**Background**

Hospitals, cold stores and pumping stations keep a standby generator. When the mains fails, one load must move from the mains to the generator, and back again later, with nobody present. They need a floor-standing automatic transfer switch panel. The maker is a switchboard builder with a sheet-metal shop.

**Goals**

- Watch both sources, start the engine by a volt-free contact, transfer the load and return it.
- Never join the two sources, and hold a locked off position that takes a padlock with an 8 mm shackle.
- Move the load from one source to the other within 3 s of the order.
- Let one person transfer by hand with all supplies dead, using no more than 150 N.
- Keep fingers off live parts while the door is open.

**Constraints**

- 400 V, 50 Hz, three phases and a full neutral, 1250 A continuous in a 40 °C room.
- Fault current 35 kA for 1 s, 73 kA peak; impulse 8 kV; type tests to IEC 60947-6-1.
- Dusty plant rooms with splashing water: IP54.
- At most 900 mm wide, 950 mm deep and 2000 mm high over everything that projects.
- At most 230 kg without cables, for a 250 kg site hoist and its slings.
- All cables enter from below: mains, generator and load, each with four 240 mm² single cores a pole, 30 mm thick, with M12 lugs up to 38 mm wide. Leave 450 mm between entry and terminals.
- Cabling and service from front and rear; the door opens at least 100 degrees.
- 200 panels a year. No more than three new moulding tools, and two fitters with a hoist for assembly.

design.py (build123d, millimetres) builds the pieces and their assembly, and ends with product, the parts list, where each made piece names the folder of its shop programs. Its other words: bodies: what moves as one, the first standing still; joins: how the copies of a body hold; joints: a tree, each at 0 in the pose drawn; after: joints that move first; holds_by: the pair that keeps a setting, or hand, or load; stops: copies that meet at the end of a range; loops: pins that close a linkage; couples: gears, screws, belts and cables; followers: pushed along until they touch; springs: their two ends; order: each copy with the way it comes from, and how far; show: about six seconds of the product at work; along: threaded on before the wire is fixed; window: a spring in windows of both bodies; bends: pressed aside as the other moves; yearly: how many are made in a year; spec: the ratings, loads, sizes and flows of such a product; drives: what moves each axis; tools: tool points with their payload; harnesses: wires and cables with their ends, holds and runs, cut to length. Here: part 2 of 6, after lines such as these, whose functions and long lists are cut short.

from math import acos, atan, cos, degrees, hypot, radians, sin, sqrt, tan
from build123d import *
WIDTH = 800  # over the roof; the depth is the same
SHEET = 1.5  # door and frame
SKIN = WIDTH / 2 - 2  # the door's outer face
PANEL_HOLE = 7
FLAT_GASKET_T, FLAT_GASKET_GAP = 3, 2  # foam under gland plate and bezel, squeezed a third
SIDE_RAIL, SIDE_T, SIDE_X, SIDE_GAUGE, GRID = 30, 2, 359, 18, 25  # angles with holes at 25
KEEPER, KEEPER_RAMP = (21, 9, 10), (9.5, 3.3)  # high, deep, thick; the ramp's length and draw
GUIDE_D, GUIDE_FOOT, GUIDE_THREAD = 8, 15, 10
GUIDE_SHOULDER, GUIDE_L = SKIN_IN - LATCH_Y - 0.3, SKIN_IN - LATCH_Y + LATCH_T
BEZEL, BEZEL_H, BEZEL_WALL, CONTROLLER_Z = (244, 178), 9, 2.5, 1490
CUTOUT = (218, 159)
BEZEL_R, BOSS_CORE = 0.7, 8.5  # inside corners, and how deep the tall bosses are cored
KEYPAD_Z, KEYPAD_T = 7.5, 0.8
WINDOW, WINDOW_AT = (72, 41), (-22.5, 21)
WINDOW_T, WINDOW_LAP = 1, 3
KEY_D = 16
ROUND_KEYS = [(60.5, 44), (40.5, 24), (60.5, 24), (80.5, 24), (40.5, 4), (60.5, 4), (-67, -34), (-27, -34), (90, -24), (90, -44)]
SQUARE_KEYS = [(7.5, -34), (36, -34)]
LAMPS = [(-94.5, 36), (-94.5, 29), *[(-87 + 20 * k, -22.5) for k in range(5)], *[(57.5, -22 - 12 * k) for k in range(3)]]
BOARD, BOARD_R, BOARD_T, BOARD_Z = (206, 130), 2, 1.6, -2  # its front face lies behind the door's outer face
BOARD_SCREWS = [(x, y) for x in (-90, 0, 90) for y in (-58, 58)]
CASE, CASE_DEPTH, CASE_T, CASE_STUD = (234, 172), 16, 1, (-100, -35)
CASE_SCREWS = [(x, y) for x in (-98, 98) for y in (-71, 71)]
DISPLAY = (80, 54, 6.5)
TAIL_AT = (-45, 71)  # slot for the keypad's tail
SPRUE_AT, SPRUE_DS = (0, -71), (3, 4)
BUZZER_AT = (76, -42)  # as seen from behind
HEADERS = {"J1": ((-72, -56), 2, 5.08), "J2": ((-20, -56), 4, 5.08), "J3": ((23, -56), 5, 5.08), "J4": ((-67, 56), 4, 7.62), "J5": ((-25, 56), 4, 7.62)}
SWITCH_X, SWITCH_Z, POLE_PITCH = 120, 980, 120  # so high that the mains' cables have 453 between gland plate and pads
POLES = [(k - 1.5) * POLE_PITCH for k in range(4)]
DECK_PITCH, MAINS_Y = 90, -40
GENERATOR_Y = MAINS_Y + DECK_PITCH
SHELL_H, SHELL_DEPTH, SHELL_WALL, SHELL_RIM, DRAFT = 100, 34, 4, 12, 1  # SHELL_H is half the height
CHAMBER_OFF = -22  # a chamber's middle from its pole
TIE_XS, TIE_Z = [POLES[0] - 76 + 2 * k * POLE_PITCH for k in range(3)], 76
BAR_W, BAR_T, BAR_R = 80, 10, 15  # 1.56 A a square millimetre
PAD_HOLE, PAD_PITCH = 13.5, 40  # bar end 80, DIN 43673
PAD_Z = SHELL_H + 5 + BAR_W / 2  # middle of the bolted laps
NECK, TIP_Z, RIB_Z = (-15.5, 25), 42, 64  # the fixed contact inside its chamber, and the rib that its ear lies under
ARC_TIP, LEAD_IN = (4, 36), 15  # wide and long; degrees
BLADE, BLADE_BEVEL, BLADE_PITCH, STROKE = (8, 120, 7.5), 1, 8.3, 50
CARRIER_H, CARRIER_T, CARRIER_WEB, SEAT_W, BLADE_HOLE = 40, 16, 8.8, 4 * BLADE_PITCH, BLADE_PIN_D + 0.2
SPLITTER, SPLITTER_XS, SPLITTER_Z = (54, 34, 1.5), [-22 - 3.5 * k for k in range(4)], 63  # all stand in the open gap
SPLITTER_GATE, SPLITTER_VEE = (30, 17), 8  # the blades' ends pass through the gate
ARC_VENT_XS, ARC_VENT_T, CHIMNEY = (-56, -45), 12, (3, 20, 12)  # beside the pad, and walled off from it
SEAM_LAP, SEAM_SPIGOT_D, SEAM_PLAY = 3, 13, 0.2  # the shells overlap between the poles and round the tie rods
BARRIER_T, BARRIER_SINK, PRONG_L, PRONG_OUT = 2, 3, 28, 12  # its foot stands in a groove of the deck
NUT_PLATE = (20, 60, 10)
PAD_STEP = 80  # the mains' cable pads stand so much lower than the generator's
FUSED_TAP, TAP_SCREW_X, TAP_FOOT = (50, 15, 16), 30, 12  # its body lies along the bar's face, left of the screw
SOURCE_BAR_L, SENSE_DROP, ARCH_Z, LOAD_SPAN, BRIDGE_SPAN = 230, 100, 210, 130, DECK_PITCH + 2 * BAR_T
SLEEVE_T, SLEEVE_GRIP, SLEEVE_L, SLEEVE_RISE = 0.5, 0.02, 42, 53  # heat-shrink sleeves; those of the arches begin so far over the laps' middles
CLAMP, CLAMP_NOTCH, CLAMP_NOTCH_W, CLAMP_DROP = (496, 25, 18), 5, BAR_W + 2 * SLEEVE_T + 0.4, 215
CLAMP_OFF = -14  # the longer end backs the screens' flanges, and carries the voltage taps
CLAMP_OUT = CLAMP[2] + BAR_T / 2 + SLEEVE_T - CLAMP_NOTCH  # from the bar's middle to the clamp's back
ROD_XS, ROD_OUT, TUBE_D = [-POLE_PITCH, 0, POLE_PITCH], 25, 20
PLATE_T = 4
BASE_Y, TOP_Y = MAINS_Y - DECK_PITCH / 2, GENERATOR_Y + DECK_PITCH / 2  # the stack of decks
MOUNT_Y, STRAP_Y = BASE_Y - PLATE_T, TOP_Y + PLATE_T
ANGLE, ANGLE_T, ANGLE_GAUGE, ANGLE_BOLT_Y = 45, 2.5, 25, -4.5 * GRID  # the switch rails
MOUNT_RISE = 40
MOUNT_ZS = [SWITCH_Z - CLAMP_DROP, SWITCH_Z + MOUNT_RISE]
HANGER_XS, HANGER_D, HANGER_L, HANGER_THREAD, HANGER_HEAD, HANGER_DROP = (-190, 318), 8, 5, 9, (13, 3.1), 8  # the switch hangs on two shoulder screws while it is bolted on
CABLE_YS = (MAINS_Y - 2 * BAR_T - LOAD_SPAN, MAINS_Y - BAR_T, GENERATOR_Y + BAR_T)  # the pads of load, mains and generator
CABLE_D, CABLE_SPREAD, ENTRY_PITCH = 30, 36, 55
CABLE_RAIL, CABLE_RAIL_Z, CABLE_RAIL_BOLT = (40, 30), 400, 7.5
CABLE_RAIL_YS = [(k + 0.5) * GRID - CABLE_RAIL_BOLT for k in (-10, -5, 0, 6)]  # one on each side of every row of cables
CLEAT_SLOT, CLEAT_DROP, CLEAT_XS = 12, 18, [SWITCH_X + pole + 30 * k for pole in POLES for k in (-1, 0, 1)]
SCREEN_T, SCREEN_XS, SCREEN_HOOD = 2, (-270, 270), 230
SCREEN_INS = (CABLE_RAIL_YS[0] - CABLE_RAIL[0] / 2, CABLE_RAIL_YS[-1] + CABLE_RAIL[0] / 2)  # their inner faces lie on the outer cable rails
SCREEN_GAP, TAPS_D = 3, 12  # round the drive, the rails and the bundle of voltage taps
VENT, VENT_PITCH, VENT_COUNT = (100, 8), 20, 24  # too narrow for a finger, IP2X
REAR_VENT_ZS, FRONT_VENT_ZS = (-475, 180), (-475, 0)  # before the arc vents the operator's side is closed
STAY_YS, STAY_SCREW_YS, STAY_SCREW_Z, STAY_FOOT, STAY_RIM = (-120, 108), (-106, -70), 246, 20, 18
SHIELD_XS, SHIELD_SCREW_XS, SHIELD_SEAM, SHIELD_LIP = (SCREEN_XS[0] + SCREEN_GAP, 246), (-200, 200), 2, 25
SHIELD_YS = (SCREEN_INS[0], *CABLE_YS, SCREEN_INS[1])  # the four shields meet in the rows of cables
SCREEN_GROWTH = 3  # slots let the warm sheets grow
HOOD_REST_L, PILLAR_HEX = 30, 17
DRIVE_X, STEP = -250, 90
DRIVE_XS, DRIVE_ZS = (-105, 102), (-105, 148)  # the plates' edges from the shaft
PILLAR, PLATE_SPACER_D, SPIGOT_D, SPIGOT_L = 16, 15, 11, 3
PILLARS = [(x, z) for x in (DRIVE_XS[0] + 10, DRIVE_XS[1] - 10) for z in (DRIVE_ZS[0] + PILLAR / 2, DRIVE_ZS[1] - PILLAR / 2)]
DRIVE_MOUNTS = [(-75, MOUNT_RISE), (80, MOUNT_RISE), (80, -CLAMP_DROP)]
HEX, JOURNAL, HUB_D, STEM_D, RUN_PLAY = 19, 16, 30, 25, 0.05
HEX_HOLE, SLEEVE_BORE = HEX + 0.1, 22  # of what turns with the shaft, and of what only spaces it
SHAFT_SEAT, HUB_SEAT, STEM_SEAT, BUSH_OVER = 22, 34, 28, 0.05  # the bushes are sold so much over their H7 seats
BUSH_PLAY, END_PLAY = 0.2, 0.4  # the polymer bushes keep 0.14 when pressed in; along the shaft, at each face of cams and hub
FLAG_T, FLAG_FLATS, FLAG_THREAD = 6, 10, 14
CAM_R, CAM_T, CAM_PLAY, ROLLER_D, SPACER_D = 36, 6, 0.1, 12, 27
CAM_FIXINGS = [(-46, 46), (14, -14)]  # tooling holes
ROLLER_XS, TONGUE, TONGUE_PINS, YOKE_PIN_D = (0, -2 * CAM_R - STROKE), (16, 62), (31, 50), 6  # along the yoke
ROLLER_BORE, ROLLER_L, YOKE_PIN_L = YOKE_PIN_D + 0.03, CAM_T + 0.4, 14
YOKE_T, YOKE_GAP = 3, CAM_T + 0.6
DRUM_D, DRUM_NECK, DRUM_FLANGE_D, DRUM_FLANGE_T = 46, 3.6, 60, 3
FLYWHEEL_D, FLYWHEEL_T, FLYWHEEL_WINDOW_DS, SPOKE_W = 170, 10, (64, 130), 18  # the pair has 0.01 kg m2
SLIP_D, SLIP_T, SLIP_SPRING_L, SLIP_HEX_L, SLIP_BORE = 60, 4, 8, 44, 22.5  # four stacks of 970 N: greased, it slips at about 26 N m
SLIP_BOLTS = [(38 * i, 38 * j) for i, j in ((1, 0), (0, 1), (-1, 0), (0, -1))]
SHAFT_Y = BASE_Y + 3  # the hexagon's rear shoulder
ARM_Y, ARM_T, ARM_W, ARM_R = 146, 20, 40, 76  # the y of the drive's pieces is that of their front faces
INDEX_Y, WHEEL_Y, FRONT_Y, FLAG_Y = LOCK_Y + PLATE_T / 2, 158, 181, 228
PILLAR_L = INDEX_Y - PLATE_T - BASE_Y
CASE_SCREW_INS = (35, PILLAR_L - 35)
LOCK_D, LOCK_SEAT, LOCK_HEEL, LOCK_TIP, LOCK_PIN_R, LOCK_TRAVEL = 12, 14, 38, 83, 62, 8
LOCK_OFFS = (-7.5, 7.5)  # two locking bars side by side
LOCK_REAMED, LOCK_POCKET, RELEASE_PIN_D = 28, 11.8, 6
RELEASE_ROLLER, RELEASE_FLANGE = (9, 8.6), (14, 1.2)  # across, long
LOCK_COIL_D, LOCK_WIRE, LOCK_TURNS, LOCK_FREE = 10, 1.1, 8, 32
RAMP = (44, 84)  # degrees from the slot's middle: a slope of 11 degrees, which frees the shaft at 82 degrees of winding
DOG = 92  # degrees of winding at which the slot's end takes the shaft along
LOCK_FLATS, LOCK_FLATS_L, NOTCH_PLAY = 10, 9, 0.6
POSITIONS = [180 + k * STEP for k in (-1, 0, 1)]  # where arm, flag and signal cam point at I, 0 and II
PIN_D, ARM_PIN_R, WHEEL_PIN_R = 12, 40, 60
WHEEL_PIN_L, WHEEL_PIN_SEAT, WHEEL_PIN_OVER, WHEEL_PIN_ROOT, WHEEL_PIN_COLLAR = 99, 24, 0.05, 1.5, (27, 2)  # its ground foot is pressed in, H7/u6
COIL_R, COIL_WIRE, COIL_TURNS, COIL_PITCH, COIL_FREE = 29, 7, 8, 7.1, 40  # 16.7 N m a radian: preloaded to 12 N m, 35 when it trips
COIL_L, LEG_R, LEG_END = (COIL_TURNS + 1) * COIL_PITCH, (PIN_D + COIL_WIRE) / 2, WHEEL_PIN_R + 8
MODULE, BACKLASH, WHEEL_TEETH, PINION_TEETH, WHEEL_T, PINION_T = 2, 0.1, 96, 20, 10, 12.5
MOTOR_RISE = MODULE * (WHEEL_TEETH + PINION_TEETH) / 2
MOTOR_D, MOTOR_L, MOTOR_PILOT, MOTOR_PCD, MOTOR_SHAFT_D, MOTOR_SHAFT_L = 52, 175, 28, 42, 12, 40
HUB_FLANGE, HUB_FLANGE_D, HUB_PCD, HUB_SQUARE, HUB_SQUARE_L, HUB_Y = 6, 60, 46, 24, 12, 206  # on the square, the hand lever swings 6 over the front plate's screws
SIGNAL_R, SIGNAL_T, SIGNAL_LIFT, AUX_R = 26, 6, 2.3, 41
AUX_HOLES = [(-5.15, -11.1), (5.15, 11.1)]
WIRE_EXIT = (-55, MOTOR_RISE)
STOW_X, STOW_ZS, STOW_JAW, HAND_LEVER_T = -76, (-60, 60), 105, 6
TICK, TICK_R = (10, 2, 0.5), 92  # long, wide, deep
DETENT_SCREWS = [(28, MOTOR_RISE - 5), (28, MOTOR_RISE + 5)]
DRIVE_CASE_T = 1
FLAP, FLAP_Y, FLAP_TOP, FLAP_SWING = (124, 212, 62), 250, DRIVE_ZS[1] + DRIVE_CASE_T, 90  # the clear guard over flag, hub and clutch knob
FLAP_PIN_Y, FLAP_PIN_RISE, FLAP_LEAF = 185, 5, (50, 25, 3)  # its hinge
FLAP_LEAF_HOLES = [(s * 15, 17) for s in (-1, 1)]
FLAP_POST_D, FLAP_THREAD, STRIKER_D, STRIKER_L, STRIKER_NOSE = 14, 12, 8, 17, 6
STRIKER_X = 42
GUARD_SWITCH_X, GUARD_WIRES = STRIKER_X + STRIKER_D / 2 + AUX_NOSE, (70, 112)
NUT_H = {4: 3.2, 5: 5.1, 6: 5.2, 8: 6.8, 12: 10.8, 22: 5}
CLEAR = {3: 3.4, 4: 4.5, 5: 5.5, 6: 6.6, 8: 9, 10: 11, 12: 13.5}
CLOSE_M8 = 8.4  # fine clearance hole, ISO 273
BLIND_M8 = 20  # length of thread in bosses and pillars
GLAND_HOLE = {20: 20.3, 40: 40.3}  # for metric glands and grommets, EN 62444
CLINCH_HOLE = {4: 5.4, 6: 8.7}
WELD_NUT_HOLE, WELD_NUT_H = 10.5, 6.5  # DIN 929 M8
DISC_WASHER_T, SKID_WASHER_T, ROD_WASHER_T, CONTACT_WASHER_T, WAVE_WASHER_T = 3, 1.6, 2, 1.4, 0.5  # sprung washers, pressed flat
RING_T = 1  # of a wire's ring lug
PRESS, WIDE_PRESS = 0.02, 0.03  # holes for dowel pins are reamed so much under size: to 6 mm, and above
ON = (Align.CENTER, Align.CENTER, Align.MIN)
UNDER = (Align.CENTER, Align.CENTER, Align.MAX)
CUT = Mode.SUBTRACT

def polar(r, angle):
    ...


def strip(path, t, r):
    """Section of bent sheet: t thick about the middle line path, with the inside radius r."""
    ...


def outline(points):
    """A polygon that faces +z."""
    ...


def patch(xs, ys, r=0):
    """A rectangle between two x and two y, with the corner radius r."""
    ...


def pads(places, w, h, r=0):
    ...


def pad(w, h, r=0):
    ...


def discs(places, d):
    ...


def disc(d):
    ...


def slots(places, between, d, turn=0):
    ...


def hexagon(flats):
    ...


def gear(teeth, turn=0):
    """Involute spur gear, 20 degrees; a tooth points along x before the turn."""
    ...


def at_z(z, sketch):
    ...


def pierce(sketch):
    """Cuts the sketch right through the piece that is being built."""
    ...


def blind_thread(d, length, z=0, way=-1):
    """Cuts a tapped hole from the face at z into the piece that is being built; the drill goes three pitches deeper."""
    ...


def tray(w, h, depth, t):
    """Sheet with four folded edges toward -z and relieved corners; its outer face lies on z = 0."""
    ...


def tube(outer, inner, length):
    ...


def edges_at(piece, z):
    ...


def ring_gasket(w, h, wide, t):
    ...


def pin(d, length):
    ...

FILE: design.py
def make_latch_guide():
    """The bar slides between its shoulder and a thick washer, which takes the seal's push."""
    with BuildPart() as piece:
        Cylinder(GUIDE_D / 2, GUIDE_L, align=ON)
        Cylinder(GUIDE_FOOT / 2, GUIDE_SHOULDER, align=ON)
        blind_thread(5, GUIDE_THREAD, GUIDE_L)
    return piece.part


def make_keeper():
    """x points up, and y = 0 is the land that holds the tab. It is welded along its back and lower end, clear of the tab's way."""
    (high, deep, thick), (ramp, draw) = KEEPER, KEEPER_RAMP
    with BuildPart() as piece:
        extrude(outline([(-high / 2, 0), (high / 2 - ramp, 0), (high / 2, -draw), (high / 2, -deep), (-high / 2, -deep)]), thick)
        fillet(piece.edges().filter_by(Axis.Z), 1)
    return piece.part


# ================================================================ controller; z = 0 is the door's outer face
def make_bezel():
    ceiling = KEYPAD_Z - BEZEL_WALL
    inside = (BEZEL[0] - 2 * BEZEL_WALL, BEZEL[1] - 2 * BEZEL_WALL)
    case_floor = CASE_T - SHEET - CASE_DEPTH
    with BuildPart() as piece:
        extrude(pad(*BEZEL, 4), BEZEL_H, taper=DRAFT)
        fillet(piece.edges().group_by(Axis.Z)[-1], 1)
        extrude(at_z(KEYPAD_Z, pad(*inside, 2)), BEZEL_H, mode=CUT)
        fillet(edges_at(piece, KEYPAD_Z), BEZEL_R)
        extrude(pad(*inside, 2), ceiling, taper=DRAFT, mode=CUT)
        # collar in the door's cut-out
        extrude(at_z(ceiling, pad(CUTOUT[0] - 0.4, CUTOUT[1] - 0.4, 3)), -ceiling - 4, taper=DRAFT)
        extrude(at_z(-4, pad(CUTOUT[0] - 4, CUTOUT[1] - 4, 1.5)), ceiling + 4, taper=DRAFT, mode=CUT)
        # rib that presses the gasket
        with BuildPart():
            extrude(at_z(ceiling, pad(CUTOUT[0] + 11, CUTOUT[1] + 11, 5)), FLAT_GASKET_GAP - ceiling, taper=DRAFT)
            extrude(at_z(FLAT_GASKET_GAP, pad(CUTOUT[0] + 8, CUTOUT[1] + 8, 3.5)), ceiling, taper=DRAFT, mode=CUT)
        # bosses for the board and the case
        for places, foot, d, pilot, deep in ((BOARD_SCREWS, BOARD_Z, 6.5, 2.4, 7), (CASE_SCREWS, case_floor, 7.5, 2.8, 14)):
            with Locations(*[(x, y, foot) for x, y in places]):
                Cone(d / 2, d / 2 + (ceiling - foot) * tan(radians(DRAFT)), ceiling - foot, align=ON)
                Cone(pilot / 2, pilot / 2 - deep * tan(radians(DRAFT / 2)), deep, align=ON, mode=CUT)
            fillet(edges_at(piece, foot + deep), BEZEL_R)
        # the sprue stays on as a prop for the case
        with Locations((*SPRUE_AT, case_floor)):
            Cone(SPRUE_DS[0] / 2, SPRUE_DS[1] / 2, ceiling - case_floor, align=ON)
        fillet(edges_at(piece, ceiling), BEZEL_R)
        extrude(at_z(KEYPAD_Z, discs(CASE_SCREWS, 4.5)), -BOSS_CORE, taper=DRAFT, mode=CUT)  # cored from under the keypad
        fillet(edges_at(piece, KEYPAD_Z - BOSS_CORE), BEZEL_R)
        extrude(at_z(KEYPAD_Z, pads([WINDOW_AT], *[side + 2 * (WINDOW_LAP + BEZEL_R) + 0.2 for side in WINDOW], 1.5)), -WINDOW_T, mode=CUT)
        fillet(edges_at(piece, KEYPAD_Z - WINDOW_T), BEZEL_R)
        pierce(pads([WINDOW_AT], *WINDOW, 1))
        pierce(discs(LAMPS, 2.93))
        pierce(slots([TAIL_AT], 11, 3))
    return piece.part


def make_keypad():
    """The film is closed; its clear fields over display and lamps are drawn as openings"""
    with BuildPart() as piece:
        extrude(pad(*[side - 2 * (BEZEL_WALL + BEZEL_R) for side in BEZEL], 2), KEYPAD_T)
        extrude(discs(ROUND_KEYS, KEY_D), KEYPAD_T + 0.6)
        extrude(pads(SQUARE_KEYS, KEY_D - 0.5, KEY_D - 0.5, 2), KEYPAD_T + 0.6)
        chamfer(piece.edges().group_by(Axis.Z)[-1], 0.4)
        pierce(pads([WINDOW_AT], *WINDOW, 1))
        pierce(pads(LAMPS, 3.2, 3.2))
    return piece.part


def make_window():
    with BuildPart() as piece:
        extrude(pad(*[side + 2 * WINDOW_LAP for side in WINDOW], 1), WINDOW_T)
    return piece.part


def make_display():
    with BuildPart() as piece:
        Box(*DISPLAY, align=ON)
    return piece.part


def make_controller_board():
    with BuildPart() as piece:
        extrude(pad(*BOARD, BOARD_R), BOARD_T)
        pierce(discs(BOARD_SCREWS, 3.2))
    return piece.part


def make_bezel_gasket():
    return ring_gasket(CUTOUT[0] + 13, CUTOUT[1] + 13, 6, FLAT_GASKET_T)


def make_controller_case():
    """Its rim bears on the door's inner face, so that its screws draw the bezel onto the door."""
    with BuildPart() as piece:
        add(tray(*CASE, CASE_DEPTH, CASE_T))
        pierce(discs(CASE_SCREWS, 4))
        for middle, ways, pitch in HEADERS.values():
            pierce(pads([middle], ways * pitch + 5, 19, 2))
        pierce(discs([CASE_STUD], 4))
        pierce(Pos(BUZZER_AT) * discs([(0, 0)] + [polar(6, 60 * k) for k in range(6)], 3.5))
    return piece.part


# ================================================================ switch decks; x along the poles, y up, z = 0 the middle of the contacts
SHELL_TIES = [(x, s * TIE_Z) for x in TIE_XS for s in (-1, 1)]


def shell_plan():
    return patch((TIE_XS[0] - 10, TIE_XS[2] + 10), (-SHELL_H, SHELL_H), 5)


def barrier_grooves():
    return pads([(pole - POLE_PITCH / 2, s * SHELL_H) for pole in POLES for s in (-1, 1)], BARRIER_T + 0.9, 2 * BARRIER_SINK + 0.8)


def make_deck_shell():
    """Half of a four-pole deck; the other half is the same piece turned over."""
    floor, inner, gate, foot = SHELL_DEPTH - SHELL_WALL, SHELL_H - SHELL_RIM, CARRIER_H / 2, SHELL_H - BARRIER_SINK
    each = lambda x, y: [(pole + x, s * y) for pole in POLES for s in (-1, 1)]
    with BuildPart() as piece:
        extrude(shell_plan(), SHELL_DEPTH, taper=DRAFT)
        extrude(pads([(pole + CHAMBER_OFF, 0) for pole in POLES], POLE_PITCH - SHELL_WALL, 2 * inner, 3), floor, taper=DRAFT, mode=CUT)
        extrude(pads([(TIE_XS[2] + 1, 0)], 10, 2 * TIE_Z - 20, 3), floor, taper=DRAFT, mode=CUT)
        # ribs under the contacts, which leave the arcing edge free; beds of the splitters, sockets of the barriers, bosses of the tie rods
        extrude(at_z(floor, pads(each(14, RIB_Z + 3), 48, 6)), -floor, taper=DRAFT)
        extrude(at_z(floor, pads(each(-14.5, inner - 3), 12, 10)), -floor, taper=DRAFT)
        extrude(at_z(floor, pads(each(sum(SPLITTER_XS) / len(SPLITTER_XS), SPLITTER_Z + 3), 18, SPLITTER[1] + 12)), -8, taper=DRAFT)
        extrude(at_z(floor, pads(each(-POLE_PITCH / 2, inner - 12), 8, 28)), -floor, taper=DRAFT)
        with Locations(*SHELL_TIES):
            Cone(8.5, 9, floor, align=ON)
        extrude(at_z(SHELL_DEPTH, discs(SHELL_TIES, 18)), DECK_PITCH / 2 - SHELL_DEPTH, taper=DRAFT)
        # laps: what stands out above the carrier meets a recess below it in the other shell
        for pole in POLES[1:]:
            wall = pole + CHAMBER_OFF - POLE_PITCH / 2
            end = TIE_Z - SEAM_SPIGOT_D / 2 if any(abs(x - wall) < SEAM_SPIGOT_D for x in TIE_XS) else inner
            for s in (-1, 1):
                extrude(patch((wall + s * SEAM_PLAY, wall + s * SHELL_WALL / 2), (s * (gate + 1), s * (end - 1))), -SEAM_LAP)
                extrude(patch((wall, wall - s * SHELL_WALL), (s * gate, s * end)), SEAM_LAP + SEAM_PLAY, taper=DRAFT, mode=CUT)
        extrude(discs(SHELL_TIES[1::2], SEAM_SPIGOT_D - 2 * SEAM_PLAY), -SEAM_LAP, taper=DRAFT)
        extrude(discs(SHELL_TIES[::2], SEAM_SPIGOT_D), SEAM_LAP + SEAM_PLAY, taper=DRAFT, mode=CUT)
        with Locations(*[(x, y, -SEAM_LAP) for x, y in SHELL_TIES]):
            Cone(4.7, 4.2, DECK_PITCH / 2 + SEAM_LAP, align=ON, mode=CUT)
        # seats of the contacts, gates of the carrier, slots of the splitters, vents with their walls
        extrude(pads(each(sum(NECK) / 2, 80), NECK[1] - NECK[0] + 0.3, 50), BAR_T / 2, taper=DRAFT, mode=CUT)
        extrude(patch((TIE_XS[0] - 20, POLES[3]), (-gate - 0.3, gate + 0.3)), CARRIER_T / 2 + 0.15, taper=DRAFT, mode=CUT)
        extrude(at_z(floor - 8, pads([p for x in SPLITTER_XS for p in each(x, SPLITTER_Z)], SPLITTER[2] + 0.2, SPLITTER[1] + 0.2)), SPLITTER[0] / 2 - floor + 8, taper=DRAFT / 2, mode=CUT)
        extrude(pads(each(ARC_VENT_XS[1] + CHIMNEY[0] / 2, SHELL_H + CHIMNEY[1] / 2 - 1), CHIMNEY[0], CHIMNEY[1] + 2), CHIMNEY[2], taper=DRAFT)
        extrude(pads(each(sum(ARC_VENT_XS) / 2, inner + 6), ARC_VENT_XS[1] - ARC_VENT_XS[0], 20), ARC_VENT_T / 2, taper=DRAFT, mode=CUT)
        # grooves and T slots for the feet of the phase barriers
        extrude(barrier_grooves(), DECK_PITCH / 2, taper=DRAFT / 2, mode=CUT)
        extrude(pads(each(-POLE_PITCH / 2, foot - PRONG_L / 2), BARRIER_T + 0.3, PRONG_L + 2), PRONG_OUT, taper=DRAFT / 2, mode=CUT)
        extrude(pads(each(-POLE_PITCH / 2, foot - PRONG_L - 2.2), BARRIER_T + 0.4, 4.8), PRONG_OUT + 4, taper=DRAFT / 2, mode=CUT)
    return piece.part


PAD_HOLES = [(i * PAD_PITCH / 2, j * PAD_PITCH / 2) for i in (-1, 1) for j in (-1, 1)]


def pad_holes(middle):
    return discs([(x, middle + y) for x, y in PAD_HOLES], PAD_HOLE)


def make_fixed_contact():
    """The pad's shoulder and the ear lock it in the shells."""
    with BuildPart() as piece:
        extrude(patch((-BAR_W / 2, BAR_W / 2), (SHELL_H, PAD_Z + BAR_W / 2), 3), BAR_T / 2, both=True)
        extrude(patch(NECK, (TIP_Z, PAD_Z)), BAR_T / 2, both=True)
        extrude(patch((0, NECK[1] + 6), (RIB_Z - 10, RIB_Z), 2), BAR_T / 2, both=True)
        pierce(pad_holes(PAD_Z))
    return piece.part


def make_arcing_tip():
    """Brazed on the fixed contact's leading edge. Its wedge leads the blades on and takes the arc, which runs up it along the splitters; closed blades lie beyond it."""
    wide, long = ARC_TIP
    nose = BAR_T / 2 - wide * tan(radians(LEAD_IN))
    with BuildPart() as piece:
        extrude(outline([(0, -BAR_T / 2), (0, BAR_T / 2), (-wide, nose), (-wide, -nose)]), long / 2, both=True)
        fillet(piece.edges().filter_by(Axis.Z).group_by(Axis.X)[0], 0.5)
    return piece.part


def make_contact_blade():
    """Runs in contact grease. Two lie side by side, and the screw between them holds both by their notches."""
    with BuildPart() as piece:
        Box(*BLADE, align=ON)
        chamfer(piece.edges().filter_by(Axis.Y).group_by(Axis.Z)[0], BLADE_BEVEL)
        pierce(discs([(BLADE_PITCH / 2, 0)], BLADE_HOLE))
    return piece.part


SEAT_XS = [SWITCH_X + pole - STROKE - DRIVE_X - CAM_R for pole in POLES]
BLADE_HOLES = [(x + s * BLADE_PITCH, 0) for x in SEAT_XS for s in (-1, 1)]


def make_contact_carrier():
    """About the closing roller. The web is 1.2 thinner than the fixed contacts: so far the blades can float, and follow wear."""
    with BuildPart() as piece:
        extrude(patch((TONGUE[0], SEAT_XS[3] + SEAT_W / 2 + 10), (-CARRIER_H / 2, CARRIER_H / 2), 6), CARRIER_T / 2, both=True)
        for s in (-1, 1):
            extrude(at_z(s * CARRIER_WEB / 2, pads([(x, 0) for x in SEAT_XS], SEAT_W, 2 * CARRIER_H)), s * CARRIER_T, mode=CUT)
            extrude(at_z(s * YOKE_GAP / 2, pad(2 * TONGUE[1] + 1, 2 * CARRIER_H)), s * CARRIER_T, mode=CUT)
        pierce(discs(BLADE_HOLES, BLADE_HOLE))
        pierce(discs([(x, 0) for x in TONGUE_PINS], YOKE_PIN_D - PRESS))
    return piece.part


def make_cam_roller():
    """Case hardened and ground; it runs on its pin in molybdenum grease."""
    return tube(ROLLER_D, ROLLER_BORE, ROLLER_L)


def make_arc_splitter():
    """Its legs flank the blades and draw the arc up into the V."""
    edge, half = -SPLITTER[1] / 2, SPLITTER_GATE[0] / 2
    side = [(half, edge), (half, edge + SPLITTER_GATE[1]), (1.5, edge + SPLITTER_GATE[1] + SPLITTER_VEE)]
    with BuildPart() as piece:
        Box(*SPLITTER)
        pierce(outline(side + [(-x, y) for x, y in side[::-1]]))
        fillet(piece.edges().filter_by(Axis.Z), 1)
    return piece.part


def make_phase_barrier():
    """y = 0 lies in the deck's groove, and above the deck the sheet is whole. Two barbed prongs snap into the T slot between the shells."""
    flank = PRONG_OUT - 0.1
    prong = [(flank + 1.1, 0), (flank + 1.1, -PRONG_L - 0.8), (flank - 0.5, -PRONG_L - 3.5), (flank - 4, -PRONG_L - 3.5), (flank - 4, -PRONG_L)]
    with BuildPart() as piece:
        extrude(patch((1 - DECK_PITCH / 2, DECK_PITCH / 2 - 1), (0, 100 + BARRIER_SINK), 3), BARRIER_T / 2, both=True)
        extrude(outline(prong + [(-x, y) for x, y in prong[::-1]]), BARRIER_T / 2, both=True)
        for s in (-1, 1):
            pierce(slots([(s * (flank - 4.3), -PRONG_L)], 2 * PRONG_L, 2.2, 90))
            pierce(slots([(s * (flank + 1.1), (1.1 - PRONG_L) / 2)], PRONG_L - 1.1, 2.2, 90))
    return piece.part


def make_tie_strap():
    with BuildPart() as piece:
        extrude(pad(20, 2 * TIE_Z + 26, 3), PLATE_T)
        pierce(discs([(0, -TIE_Z), (0, TIE_Z)], CLEAR[8]))
    return piece.part


def keyhole(x):
    """Drops over a hanger screw's head."""
    with BuildSketch() as sketch:
        add(slots([(x, MOUNT_RISE - HANGER_DROP / 2)], HANGER_DROP, HANGER_D + 0.4, 90))
        add(discs([(x, MOUNT_RISE - HANGER_DROP)], HANGER_HEAD[0] + 2))
    return sketch.sketch


def make_switch_bracket():
    hanger = HANGER_XS[1] - SWITCH_X - TIE_XS[2]
    with BuildPart() as piece:
        extrude(patch((-12, 12), (-CLAMP_DROP - 14, TIE_Z + 13), 3), PLATE_T)
        extrude(patch((hanger - 14, 0), (MOUNT_RISE - HANGER_DROP - 14, MOUNT_RISE + 14), 3), PLATE_T)
        pierce(discs([(0, -TIE_Z), (0, TIE_Z)], CLEAR[8]))
        pierce(discs([(0, -CLAMP_DROP), (0, MOUNT_RISE)], WELD_NUT_HOLE))
        pierce(keyhole(hanger))
    return piece.part


# ================================================================ bars, supports and screens
def source_bar(length, tap_x):
    """About the middle of its upper lap."""
    with BuildPart() as piece:
        extrude(patch((-BAR_W / 2, BAR_W / 2), (BAR_W / 2 - length, BAR_W / 2)), BAR_T)
        pierce(pad_holes(0))
        pierce(pad_holes(BAR_W - length))
        pierce(discs([(tap_x, -SENSE_DROP)], 5))  # tapped, for the fused voltage tap
    return piece.part


def make_source_bar():
    """For the generator."""
    return source_bar(SOURCE_BAR_L, -TAP_SCREW_X)


def make_mains_bar():
    return source_bar(SOURCE_BAR_L + PAD_STEP, TAP_SCREW_X)


def make_nut_plate():
    """Takes two bolts of a lap, so that no spanner is needed between the decks."""
    with BuildPart() as piece:
        Box(*NUT_PLATE, align=ON)
        pierce(discs([(0, s * PAD_PITCH / 2) for s in (-1, 1)], 12))
    return piece.part


def make_fused_tap():
    """About its screw. The copper foot feeds the fuse in the body, at whose far end the wire is clamped."""
    long, wide, high = FUSED_TAP
    end = -TAP_FOOT / 2 - long
    with BuildPart() as piece:
        extrude(pad(TAP_FOOT, TAP_FOOT), RING_T)
        extrude(patch((end, -TAP_FOOT / 2), (-wide / 2, wide / 2)), high)
        pierce(disc(CLEAR[5]))
        extrude(Plane.YZ.offset(end) * pads([(0, high / 2)], 4, 6), 8, mode=CUT)
        extrude(at_z(high, discs([(end + 5, 0)], 4.5)), -3, mode=CUT)
    return piece.part


def straight_sleeve(length):
    """About the bar's upper lap; it passes through the clamp."""
    with BuildPart() as piece:
        with BuildSketch(Plane.XZ.offset(CLAMP_DROP - PAD_Z - SLEEVE_L / 2)):
            with Locations((0, BAR_T / 2)):
                RectangleRounded(BAR_W + 2 * SLEEVE_T, BAR_T + 2 * SLEEVE_T, SLEEVE_T)
                Rectangle(BAR_W - 2 * SLEEVE_GRIP, BAR_T - 2 * SLEEVE_GRIP, mode=CUT)
        extrude(amount=length)
    return piece.part


def make_source_sleeve():
    return straight_sleeve(SLEEVE_L)


def make_mains_sleeve():
    """Covers the bar where it faces the generator's pad; a window is cut for the tap."""
    with BuildPart() as piece:
        add(straight_sleeve(SLEEVE_L + PAD_STEP + FUSED_TAP[1]))
        extrude(at_z(BAR_T / 2, pads([(0, -SENSE_DROP)], BAR_W - 4, FUSED_TAP[1] + 2)), BAR_T, mode=CUT)
    return piece.part


def arch_section(span, skin=0):
    """An inverted U, grown by skin; span is between the legs' middles."""
    top = ARCH_Z - PAD_Z
    return Plane.YZ * strip([(-span / 2, -BAR_W / 2), (-span / 2, top), (span / 2, top), (span / 2, -BAR_W / 2)], BAR_T + 2 * skin, BAR_R - skin)


def arch_bar(span):
    """With a bar end 80 on each leg."""
    with BuildPart() as piece:
        extrude(arch_section(span), BAR_W / 2, both=True)
        pierce(Plane.XZ * pad_holes(0))
    return piece.part


def arch_sleeve(span):
    """Insulates the arch where it stands over the phase barriers, and radiates better than the tin."""
    with BuildPart() as piece:
        extrude(arch_section(span, SLEEVE_T), BAR_W / 2 + SLEEVE_T, both=True)
        split(bisect_by=Plane.XY.offset(SLEEVE_RISE))
        extrude(arch_section(span, -SLEEVE_GRIP), BAR_W / 2 - SLEEVE_GRIP, both=True, mode=CUT)
    return piece.part


def make_load_bridge():
    return arch_bar(BRIDGE_SPAN)


def make_load_bar():
    return arch_bar(LOAD_SPAN)


def make_bar_clamp():
    """A pair grips the sleeved bars with 1 mm left between them."""
    with BuildPart() as piece:
        with Locations((CLAMP_OFF, 0)):
            Box(*CLAMP, align=UNDER)
        extrude(at_z(-CLAMP[2], pads([(pole, 0) for pole in POLES], CLAMP_NOTCH_W, 2 * CLAMP[1])), CLAMP_NOTCH, mode=CUT)
        pierce(discs([(x, 0) for x in ROD_XS], CLEAR[8]))
    return piece.part


def make_short_spacer():
    return tube(TUBE_D, CLEAR[8], MAINS_Y - BAR_T - CLAMP_OUT - MOUNT_Y)


def make_long_spacer():
    return tube(TUBE_D, CLEAR[8], DECK_PITCH + 2 * (BAR_T - CLAMP_OUT))


def make_load_spacer():
    return tube(TUBE_D, CLEAR[8], ARCH_Z - CLAMP_OUT - MOUNT_RISE - ANGLE_GAUGE)


def screen_pillar(length):
    with BuildPart() as piece:
        extrude(hexagon(PILLAR_HEX), length)
        blind_thread(8, BLIND_M8, way=1)
        blind_thread(8, BLIND_M8, length)
    return piece.part


def make_front_pillar():
    return screen_pillar(FRONT_PILLAR_L)


def make_rear_pillar():
    return screen_pillar(REAR_PILLAR_L)


def make_hood_rest():
    """Caps a rod of the load bars' clamp; the screens' hoods lie on it."""
    with BuildPart() as piece:
        extrude(hexagon(PILLAR_HEX), HOOD_REST_L)
        blind_thread(8, BLIND_M8, way=1)
    return piece.part


FRONT_FIXINGS = [(x, TIE_Z) for x in TIE_XS[::2]] + [(x, -CLAMP_DROP) for x in ROD_XS[::2]]
REAR_FIXINGS = [(x, z) for z in (MOUNT_RISE, -CLAMP_DROP) for x in ROD_XS[::2]]
FRONT_PILLAR_Y, REAR_PILLAR_Y = STRAP_Y + ROD_WASHER_T + NUT_H[8], MOUNT_Y - ANGLE_T - NUT_H[8]
FRONT_PILLAR_L, REAR_PILLAR_L = SCREEN_INS[1] - FRONT_PILLAR_Y, REAR_PILLAR_Y - SCREEN_INS[0]
FRONT_SCREEN_Y, REAR_SCREEN_Y = SCREEN_INS[1] + SCREEN_T / 2, SCREEN_INS[0] - SCREEN_T / 2
HOOD_Z = ARCH_Z + CLAMP_OUT + ROD_WASHER_T + NUT_H[8] + HOOD_REST_L + SCREEN_T / 2
RAIL_TOPS = [z + ANGLE_GAUGE - SWITCH_Z for z in MOUNT_ZS]
STAY_X = SWITCH_X + SCREEN_XS[0] + SCREEN_T / 2


def screen(y, flange_y, high, fixings, vent_zs, stay_y):
    """About the middle of its sheet, which stands at y. Its hood and its flange on the drive's side meet the other screen's;
    the wall closes the far side, and the cable shields the underside."""
    (near, far), floor, relief, way = SCREEN_XS, CABLE_RAIL_Z - SWITCH_Z, 2 * SCREEN_T, 1 if y < 0 else -1
    with BuildPart() as piece:
        extrude(Plane.YZ.offset(far) * strip([(0, floor - CABLE_RAIL[1]), (0, high), (way * SCREEN_HOOD, high)], SCREEN_T, SCREEN_T), near + relief - far)
        extrude(at_z(floor + relief, strip([(near, flange_y - y), (near, 0), (0, 0)], SCREEN_T, SCREEN_T)), high - floor - 2 * relief)
        for top in (floor, *RAIL_TOPS):
            pierce(Plane.XZ * patch((SIDE_X - SCREEN_GAP - SWITCH_X, SKIN), (top - ANGLE_T - SIDE_RAIL - SCREEN_GAP, top - ANGLE_T + SCREEN_GAP), 3))
        pierce(Plane.XZ * slots([((k - (VENT_COUNT - 1) / 2) * VENT_PITCH, z) for k in range(VENT_COUNT) for z in vent_zs], VENT[0] - VENT[1], VENT[1], 90))
        pierce(Plane.XZ * discs(fixings, CLEAR[8]))
        extrude(Plane.YZ.offset(near) * discs([(stay_y - y, STAY_SCREW_Z)], CLEAR[8]), relief, both=True, mode=CUT)
        pierce(Plane.XZ * slots([(x, floor - CLEAT_DROP) for x in ROD_XS[::2]], SCREEN_GROWTH, PANEL_HOLE, 90))
    return piece.part


def notch_flange(ys, zs):
    """Cuts a notch in the flange of the screen that is being built."""
    extrude(Plane.YZ.offset(SCREEN_XS[0]) * patch(ys, (zs[0] - SCREEN_GAP, zs[1] + SCREEN_GAP), 3), 2 * SCREEN_T, both=True, mode=CUT)


def make_front_screen():
    """The drive's case fills the notch; the hood laps over the rear screen's."""
    with BuildPart() as piece:
        add(screen(FRONT_SCREEN_Y, BASE_Y + 1, HOOD_Z + SCREEN_T, FRONT_FIXINGS, FRONT_VENT_ZS, STAY_SCREW_YS[1]))
        notch_flange((-WIDTH, WIDTH), (DRIVE_ZS[0] - 3, DRIVE_ZS[1] + ANGLE_T + 3))
    return piece.part


def make_rear_screen():
    """The notches pass the switch rails, and under the lower one the voltage taps."""
    with BuildPart() as piece:
        add(screen(REAR_SCREEN_Y, MOUNT_Y - ANGLE_T - 1, HOOD_Z, REAR_FIXINGS, REAR_VENT_ZS, STAY_SCREW_YS[0]))
        for top in RAIL_TOPS:
            notch_flange((MOUNT_Y - ANGLE - SCREEN_GAP - REAR_SCREEN_Y, WIDTH), (top - ANGLE_T, top))
        notch_flange((MOUNT_Y - ANGLE_T - TAPS_D - SCREEN_GAP - REAR_SCREEN_Y, WIDTH), (RAIL_TOPS[0] - ANGLE - TAPS_D, RAIL_TOPS[0] - ANGLE))
    return piece.part


def make_screen_stay():
    """Stands on the drive's case, inside the screens' flanges, whose inner faces lie at x = 0. It holds both flanges and closes their seam."""
    t, screw = ANGLE_T, STAY_SCREW_Z - FLAP_TOP
    with BuildPart() as piece:
        extrude(Plane.XZ.offset(-sum(STAY_YS) / 2) * strip([(-STAY_FOOT, t / 2), (t / 2, t / 2), (t / 2, screw + 12)], t, t), (STAY_YS[1] - STAY_YS[0]) / 2, both=True)
        front = STAY_SCREW_YS[1] + 14
        pierce(Plane.YZ * outline([(front, screw + 12), (STAY_YS[1], STAY_RIM), (STAY_YS[1], screw + 12)]))
        pierce(Plane.YZ * patch((STAY_YS[0], BASE_Y), (0, 3 * t)))
        pierce(Plane.YZ * discs([(y, screw) for y in STAY_SCREW_YS], CLINCH_HOLE[6]))
        pierce(discs([(DRIVE_X + PILLARS[3][0] - STAY_X, INDEX_Y - PLATE_T - y) for y in CASE_SCREW_INS], CLEAR[4]))
    return piece.part


def cable_shield(k):
    """About the middle of the cable rail that it lies on. It stays in place: the cores are fed up through its notches, which also pass a lug. Its lip backs the screens' flanges."""
    (near, far), rail = SHIELD_XS, CABLE_RAIL_YS[k]
    with BuildPart() as piece:
        section = strip([(near, SHIELD_LIP), (near, SCREEN_T / 2), (far, SCREEN_T / 2)], SCREEN_T, SCREEN_T)
        extrude(Plane.XZ.offset(rail - SHIELD_YS[k + 1] + SHIELD_SEAM / 2) * section, SHIELD_YS[k + 1] - SHIELD_YS[k] - SHIELD_SEAM)
        pierce(slots([(pole + s * PAD_PITCH / 2, y - rail) for pole in POLES for s in (-1, 1) for y in CABLE_YS], CABLE_SPREAD, CABLE_D + 3, 90))
        corners = piece.edges().filter_by(Axis.Z).filter_by_position(Axis.Z, 0, SCREEN_T).group_by(Axis.Y)
        fillet(corners[0] + corners[-1], 3)
        pierce(slots([(x, 0) for x in SHIELD_SCREW_XS], SCREEN_GROWTH, PANEL_HOLE))
    return piece.part


def make_rear_shield():
    return cable_shield(0)


def make_load_shield():
    return cable_shield(1)


def make_source_shield():
    return cable_shield(2)


def make_front_shield():
    return cable_shield(3)


# ================================================================ drive; about the shaft, y up, z from each piece's front face to the rear
def aux_holes():
    return [tuple((Rot(0, 0, a) * Pos(AUX_R + x, y)).position)[:2] for a in POSITIONS for x, y in AUX_HOLES]

def make_back_plate():
    """Carries the drive, and the decks' near end."""
    tie_x, leg_x = SWITCH_X + TIE_XS[0] - DRIVE_X, DRIVE_MOUNTS[2][0]
    with BuildPart() as piece:
        extrude(patch(DRIVE_XS, DRIVE_ZS, 3), PLATE_T)
        extrude(patch((0, tie_x + 12), (-TIE_Z - 13, TIE_Z + 13), 3), PLATE_T)
        extrude(patch((2 * leg_x - DRIVE_XS[1], DRIVE_XS[1]), (-CLAMP_DROP - 14, 0), 3), PLATE_T)
        pierce(discs([*PILLARS, (tie_x, -TIE_Z), (tie_x, TIE_Z)], CLEAR[8]))
        pierce(discs(DRIVE_MOUNTS, WELD_NUT_HOLE))
        pierce(keyhole(HANGER_XS[0] - DRIVE_X))
        pierce(disc(SHAFT_SEAT))
        pierce(discs(aux_holes(), 3))
        pierce(discs([WIRE_EXIT], GLAND_HOLE[20]))  # for the drive's wires
    return piece.part


def motor_holes():
    return [polar(MOTOR_PCD / 2, 45 + 90 * k) for k in range(4)]


def make_index_plate():
    """Three notches, each as wide as both locking bars; the straight edges of the opening are the arm's hard stops.
    The leading bar has 15 mm of flight to drop in, and stops the shaft on the far wall; the other then drops behind it, wherever the wheel stands."""
    with BuildPart() as piece:
        extrude(patch(DRIVE_XS, DRIVE_ZS, 3), PLATE_T)
        with BuildSketch():
            Circle(ARM_R + 2)
            add(patch((ARM_W / 2, 100), (-100, 100)), mode=CUT)
            Circle(WHEEL_PIN_R + PIN_D / 2 + 1.5)
            for position in POSITIONS:
                add(Rot(0, 0, position) * pads([(ARM_R, 0)], 2 * (LOCK_TIP + 2 - ARM_R), 2 * LOCK_OFFS[1] + LOCK_FLATS + NOTCH_PLAY, 2))
        extrude(amount=PLATE_T, mode=CUT)
        pierce(discs(PILLARS, SPIGOT_D))
        pierce(discs([(0, MOTOR_RISE)], MOTOR_PILOT))
        pierce(discs([(x, MOTOR_RISE + y) for x, y in motor_holes()], CLEAR[5]))
        pierce(discs([GUARD_WIRES], GLAND_HOLE[20]))
    return piece.part


def guard_switch_holes():
    return [(GUARD_SWITCH_X + x, y) for x, y in AUX_HOLES]


def make_front_plate():
    """The flag is read against its three ticks."""
    with BuildPart() as piece:
        extrude(patch(DRIVE_XS, DRIVE_ZS, 3), PLATE_T)
        pierce(discs(PILLARS, SPIGOT_D))
        pierce(disc(HUB_SEAT))
        pierce(discs([(0, MOTOR_RISE)], STEM_SEAT))
        pierce(discs([(STOW_X, z) for z in STOW_ZS], 6))
        pierce(discs(DETENT_SCREWS, 4))
        pierce(slots([(STRIKER_X, 0)], 2, STRIKER_D + 0.5, 90))  # guides the striker past the guard switch
        pierce(discs(guard_switch_holes(), 3))
        for position in POSITIONS:
            extrude(slots([polar(TICK_R, position)], *TICK[:2], position), TICK[2], mode=CUT)
    return piece.part


def make_drive_pillar():
    with BuildPart() as piece:
        Box(PILLAR, PILLAR, PILLAR_L, align=ON)
        blind_thread(8, BLIND_M8, way=1)
        blind_thread(8, BLIND_M8, PILLAR_L)
        pierce(Plane.XZ * discs([(0, z) for z in CASE_SCREW_INS], 4))
    return piece.part


def make_plate_spacer():
    """Its spigots locate the front plate on the index plate, and so the pinion's bush on the motor."""
    length = FRONT_Y - PLATE_T - INDEX_Y
    with BuildPart() as piece:
        extrude(at_z(-SPIGOT_L, disc(SPIGOT_D - RUN_PLAY)), length + 2 * SPIGOT_L)
        chamfer(piece.edges().filter_by(GeomType.CIRCLE), 0.4)
        Cylinder(PLATE_SPACER_D / 2, length, align=ON)
        pierce(disc(CLOSE_M8))
    return piece.part


def make_drive_case():
    """z = 0 lies at the pillars' front ends."""
    t = DRIVE_CASE_T
    left, low, high = DRIVE_XS[0] - t / 2, DRIVE_ZS[0] - t / 2, DRIVE_ZS[1] + t / 2
    with BuildPart() as piece:
        extrude(at_z(INDEX_Y - PLATE_T - FRONT_Y, strip([(DRIVE_XS[1], low), (left, low), (left, high), (DRIVE_XS[1], high)], t, t)), FRONT_Y - BASE_Y)
        pierce(Plane.XZ * discs([(x, z) for x, _ in PILLARS[::2] for z in CASE_SCREW_INS], CLEAR[4]))
        extrude(Plane.XZ * discs([(x, INDEX_Y - PLATE_T - FLAP_PIN_Y + y) for x, y in FLAP_LEAF_HOLES], 4), -FLAP_TOP, mode=CUT)
    return piece.part


def make_contact_shaft():
    """Hexagon bar with turned journals; z runs forward from its rear shoulder. The flag sits on the two flats."""
    end = FLAG_Y - SHAFT_Y
    with BuildPart() as piece:
        extrude(at_z(-16, disc(JOURNAL - RUN_PLAY)), end + 16)
        chamfer(piece.edges().filter_by(GeomType.CIRCLE), 0.5)
        extrude(hexagon(HEX), ARM_Y - SHAFT_Y)
        extrude(at_z(end, pads([(0, s * FLAG_FLATS) for s in (-1, 1)], HEX, FLAG_FLATS)), -FLAG_T, mode=CUT)
        blind_thread(6, FLAG_THREAD, end)
    return piece.part


def cam_flank(start, way):
    """A harmonic rise (1) or fall (-1) over one step: where the roller touches the cam."""
    points = []
    for angle in range(0, STEP + 1, 3):
        phase = radians(180 * angle / STEP)
        r = CAM_R + STROKE * (1 - way * cos(phase)) / 2
        lean = degrees(atan(way * STROKE * 90 / STEP * sin(phase) / r))
        points.append(Vector(polar(r, start + angle)) - Vector(polar(ROLLER_D / 2 + CAM_PLAY, start + angle - lean)))
    return points


def make_deck_cam():
    """Of constant width between the yoke's rollers, so it opens as positively as it closes.
    It dwells for one step and moves the carrier in the other; turned over, it serves the second deck."""
    rise, fall = cam_flank(0, 1), cam_flank(180, -1)
    with BuildPart() as piece:
        with BuildSketch():
            with BuildLine():
                Spline(*rise)
                RadiusArc(rise[-1], fall[0], -rise[-1].length)
                Spline(*fall)
                RadiusArc(fall[-1], rise[0], -rise[0].length)
            make_face()
        extrude(amount=CAM_T / 2, both=True)
        pierce(hexagon(HEX_HOLE))
        pierce(discs([polar(46, 135 + s * 32) for s in (-1, 1)], 36))
        pierce(discs(CAM_FIXINGS, CLEAR[6]))
    return piece.part


def make_cam_yoke():
    """About the closing roller. Two plates straddle the cam and slide on the shaft's spacers."""
    with BuildPart() as piece:
        extrude(patch((ROLLER_XS[1] - 12, TONGUE[1]), (-CARRIER_H / 2, CARRIER_H / 2), 4), YOKE_T)
        pierce(slots([(ROLLER_XS[1] / 2, 0)], STROKE + 0.2, SPACER_D + 0.4))
        pierce(discs([(x, 0) for x in ROLLER_XS + TONGUE_PINS], YOKE_PIN_D - PRESS))
    return piece.part


def make_signal_cam():
    """Its lobe presses one auxiliary switch in each position; its hub spaces the first deck cam."""
    with BuildPart() as piece:
        Cylinder(SIGNAL_R, SIGNAL_T, align=ON)
        extrude(discs([(16 - SIGNAL_R - SIGNAL_LIFT, 0)], 32), SIGNAL_T)
        Cylinder(SPACER_D / 2, MAINS_Y - CAM_T / 2 - END_PLAY - SHAFT_Y, align=ON)
        pierce(hexagon(HEX_HOLE))
    return piece.part


def make_flywheel_hub():
    """Spaces the two cams and guides their yokes; the flywheels grip its flange."""
    length = DECK_PITCH - CAM_T - 2 * END_PLAY
    with BuildPart() as piece:
        Cylinder((SPACER_D - RUN_PLAY) / 2, length, align=ON)
        chamfer(piece.edges().filter_by(GeomType.CIRCLE), 0.5)
        extrude(at_z(length / 2, disc(SLIP_D)), SLIP_T / 2, both=True)
        pierce(hexagon(HEX_HOLE))
        extrude(at_z(SLIP_HEX_L, disc(SLIP_BORE)), length, mode=CUT)
    return piece.part


def make_flywheel():
    """The pair carries the blades through the contacts. When the shaft is stopped it slips on, and so takes three quarters of the blow off shaft and lock."""
    with BuildPart() as piece:
        extrude(disc(FLYWHEEL_D), FLYWHEEL_T)
        with BuildSketch() as windows:
            Circle(FLYWHEEL_WINDOW_DS[1] / 2)
            Circle(FLYWHEEL_WINDOW_DS[0] / 2, mode=CUT)
            for turn in (0, 90):
                Rectangle(FLYWHEEL_D, SPOKE_W, turn, mode=CUT)
            fillet(windows.vertices(), 6)
        extrude(amount=FLYWHEEL_T, mode=CUT)
        pierce(disc(SPACER_D))
        pierce(discs(SLIP_BOLTS, CLEAR[8]))
    return piece.part


def make_spring_drum():
    """Its flange keeps the spring's rear leg on the pins."""
    length = ARM_Y - ARM_T - GENERATOR_Y - CAM_T / 2 - END_PLAY
    with BuildPart() as piece:
        Cylinder(SPACER_D / 2, length, align=ON)
        extrude(at_z(DRUM_NECK, disc(DRUM_D)), length - DRUM_NECK)
        chamfer(piece.edges().sort_by(Axis.Z)[-1], 1.5)
        extrude(at_z(DRUM_NECK, disc(DRUM_FLANGE_D)), DRUM_FLANGE_T)
        pierce(disc(SLEEVE_BORE))
    return piece.part


def make_store_spring():
    """Centring torsion spring. The legs straddle the arm's pin and the wheel's, so either way of turning winds it. Its coils are drawn as a ring"""
    with BuildPart() as piece:
        add(tube(2 * COIL_R + COIL_WIRE + 0.2, 2 * COIL_R - COIL_WIRE - 0.2, COIL_L))
        for s, z in ((1, COIL_PITCH / 2), (-1, COIL_L - COIL_PITCH / 2)):
            with BuildLine(Plane.XY.offset(z)) as leg:
                RadiusArc((COIL_R, 0), (COIL_R + LEG_R, s * LEG_R), s * LEG_R)
                Line((COIL_R + LEG_R, s * LEG_R), (LEG_END, s * LEG_R))
            sweep(Plane.XZ * discs([(COIL_R, z)], COIL_WIRE), leg.line)
    return piece.part


def make_lock_arm():
    """A set screw holds it flush with the hexagon's end, so that the cams and spacers behind it float. Bars and rollers run in molybdenum grease."""
    with BuildPart() as piece:
        with BuildSketch():
            add(patch((-ARM_R, 0), (-ARM_W / 2, ARM_W / 2)))
            Circle(ARM_R, mode=Mode.INTERSECT)
            Circle(ARM_W / 2)
            add(slots([(ARM_PIN_R / 2, 0)], ARM_PIN_R, 24))
        extrude(amount=ARM_T)
        fillet(piece.edges().filter_by(Axis.Z).filter_by_position(Axis.X, 1, ARM_W / 2), 8)
        pierce(hexagon(HEX_HOLE))
        pierce(discs([(ARM_PIN_R, 0)], PIN_D - WIDE_PRESS))
        for d, foot in ((LOCK_POCKET, LOCK_SEAT), (LOCK_D, LOCK_REAMED)):
            extrude(Plane.YZ.offset(-foot) * discs([(y, ARM_T / 2) for y in LOCK_OFFS], d), -ARM_R, mode=CUT)
        extrude(slots([(LOCK_TRAVEL / 2 - LOCK_PIN_R, y) for y in LOCK_OFFS], LOCK_TRAVEL - 0.2, RELEASE_PIN_D + 0.2), ARM_T / 2, mode=CUT)
        extrude(Plane.XZ * discs([(0, ARM_T / 2)], 6), ARM_W, mode=CUT)
    return piece.part


def make_locking_bar():
    """z runs from its heel to its tip, whose flats take the blow."""
    with BuildPart() as piece:
        add(pin(LOCK_D - RUN_PLAY, LOCK_TIP - LOCK_HEEL))
        pierce(Plane.XZ * discs([(0, LOCK_PIN_R - LOCK_HEEL)], RELEASE_PIN_D - PRESS))
        extrude(at_z(LOCK_TIP - LOCK_HEEL, pads([(s * LOCK_FLATS, 0) for s in (-1, 1)], LOCK_FLATS, LOCK_D)), -LOCK_FLATS_L, mode=CUT)
    return piece.part


def make_release_roller():
    """Its flange lies between arm and wheel, which keeps it on the pin."""
    with BuildPart() as piece:
        for d, length in (RELEASE_ROLLER, RELEASE_FLANGE):
            Cylinder(d / 2, length, align=ON)
        pierce(disc(ROLLER_BORE))
    return piece.part


def make_lock_spring():
    return tube(LOCK_COIL_D, LOCK_COIL_D - 2 * LOCK_WIRE, LOCK_HEEL - LOCK_SEAT)


def hub_holes():
    return [polar(HUB_PCD / 2, 45 + 90 * k) for k in range(4)]


def teeth_cut(blank, teeth, width, turn=0):
    with BuildPart() as piece:
        add(blank)
        with BuildSketch():
            Circle(MODULE * teeth)
            add(gear(teeth, turn), mode=CUT)
        extrude(amount=width, mode=CUT)
    return piece.part


def wheel_blank():
    """The slot's outer wall ramps in at both ends and pulls the locking bars, the trailing one first, as the spring is wound.
    If the contacts stick, the wheel runs on and the slot's end drives the shaft with the motor's whole torque."""
    pulled, half = hypot(LOCK_PIN_R - LOCK_TRAVEL, LOCK_OFFS[1]), RELEASE_ROLLER[0] / 2 + 0.2
    outer, low, inner = hypot(LOCK_PIN_R, LOCK_OFFS[1]) + half + 0.2, pulled + half, pulled - half
    end = DOG + degrees(LOCK_OFFS[1] / pulled)
    with BuildPart() as piece:
        extrude(disc(MODULE * (WHEEL_TEETH + 2)), WHEEL_T)
        with BuildSketch():
            with BuildLine():
                ThreePointArc(*[polar(outer, 180 + k * RAMP[0]) for k in (-1, 0, 1)])
                ThreePointArc(*[polar(inner, 180 + k * end) for k in (-1, 0, 1)])
                for s in (-1, 1):
                    ThreePointArc(polar(outer, 180 + s * RAMP[0]), polar((outer + low) / 2, 180 + s * sum(RAMP) / 2), polar(low, 180 + s * RAMP[1]))
                    ThreePointArc(*[polar(low, 180 + s * a) for a in (RAMP[1], STEP, end)])
                    ThreePointArc(polar(low, 180 + s * end), polar(pulled, 180 + s * (end + degrees(half / pulled))), polar(inner, 180 + s * end))
            make_face()
        extrude(amount=WHEEL_T, both=True, mode=CUT)
        pierce(disc(HUB_D))
        pierce(discs(hub_holes(), 6))
        pierce(discs([(WHEEL_PIN_R, 0)], WHEEL_PIN_SEAT))
        pierce(discs([polar(WHEEL_PIN_R, s * 42) for s in (-1, 1)], 40))
    return piece.part


def make_drive_wheel():
    return teeth_cut(wheel_blank(), WHEEL_TEETH, WHEEL_T, 180 / WHEEL_TEETH)


def make_wheel_pin():
    """Winds the spring. Its wide foot takes the overhung load into the wheel, and its collar lies on the wheel's face."""
    foot = WHEEL_PIN_SEAT + WHEEL_PIN_OVER
    with BuildPart() as piece:
        Cylinder(foot / 2, WHEEL_T, align=ON)
        chamfer(edges_at(piece, WHEEL_T), 0.5)
        add(pin(PIN_D, WHEEL_PIN_L))
        fillet(edges_at(piece, WHEEL_T).sort_by(SortBy.RADIUS)[0], WHEEL_PIN_ROOT)
        Cylinder(WHEEL_PIN_COLLAR[0] / 2, WHEEL_PIN_COLLAR[1], align=UNDER)
    return piece.part


def hub_blank():
    rear, shoulder, end = ARM_Y + END_PLAY - WHEEL_Y, FRONT_Y - PLATE_T - 2 - END_PLAY - WHEEL_Y, HUB_Y - WHEEL_Y
    with BuildPart() as piece:
        extrude(disc(HUB_D - RUN_PLAY), rear)
        extrude(disc(HUB_D - BUSH_PLAY), end)
        chamfer(edges_at(piece, rear) + edges_at(piece, end), 0.5)
        Cylinder(HUB_FLANGE_D / 2, HUB_FLANGE, align=ON)
        Cylinder(17.5, shoulder, align=ON)
        pierce(disc(JOURNAL))
    return piece.part


def make_wheel_hub():
    """Runs on the shaft and in the front bush; z runs forward from the wheel's face. The hand lever takes the square."""
    with BuildPart() as piece:
        add(hub_blank())
        with BuildSketch(Plane.XY.offset(piece.part.bounding_box().max.Z)):
            Circle(HUB_D)
            Rectangle(HUB_SQUARE, HUB_SQUARE, mode=CUT)
        extrude(amount=-HUB_SQUARE_L, mode=CUT)
        pierce(discs(hub_holes(), CLEAR[6]))
    return piece.part


def make_motor_case():
    """Planetary gear motor; z = 0 is its flange, and the shaft points to +z."""
    with BuildPart() as piece:
        Cylinder(MOTOR_D / 2, MOTOR_L, align=UNDER)
        fillet(piece.edges().sort_by(Axis.Z)[0], 3)
        revolve(Plane.XZ * pads([(MOTOR_D / 2, -70)], 2, 2), Axis.Z, mode=CUT)
        Cylinder((MOTOR_PILOT - RUN_PLAY) / 2, 3, align=ON)
        extrude(at_z(-15, disc(MOTOR_SHAFT_D)), 20, mode=CUT)
        extrude(discs(motor_holes(), 5), -10, mode=CUT)
    return piece.part
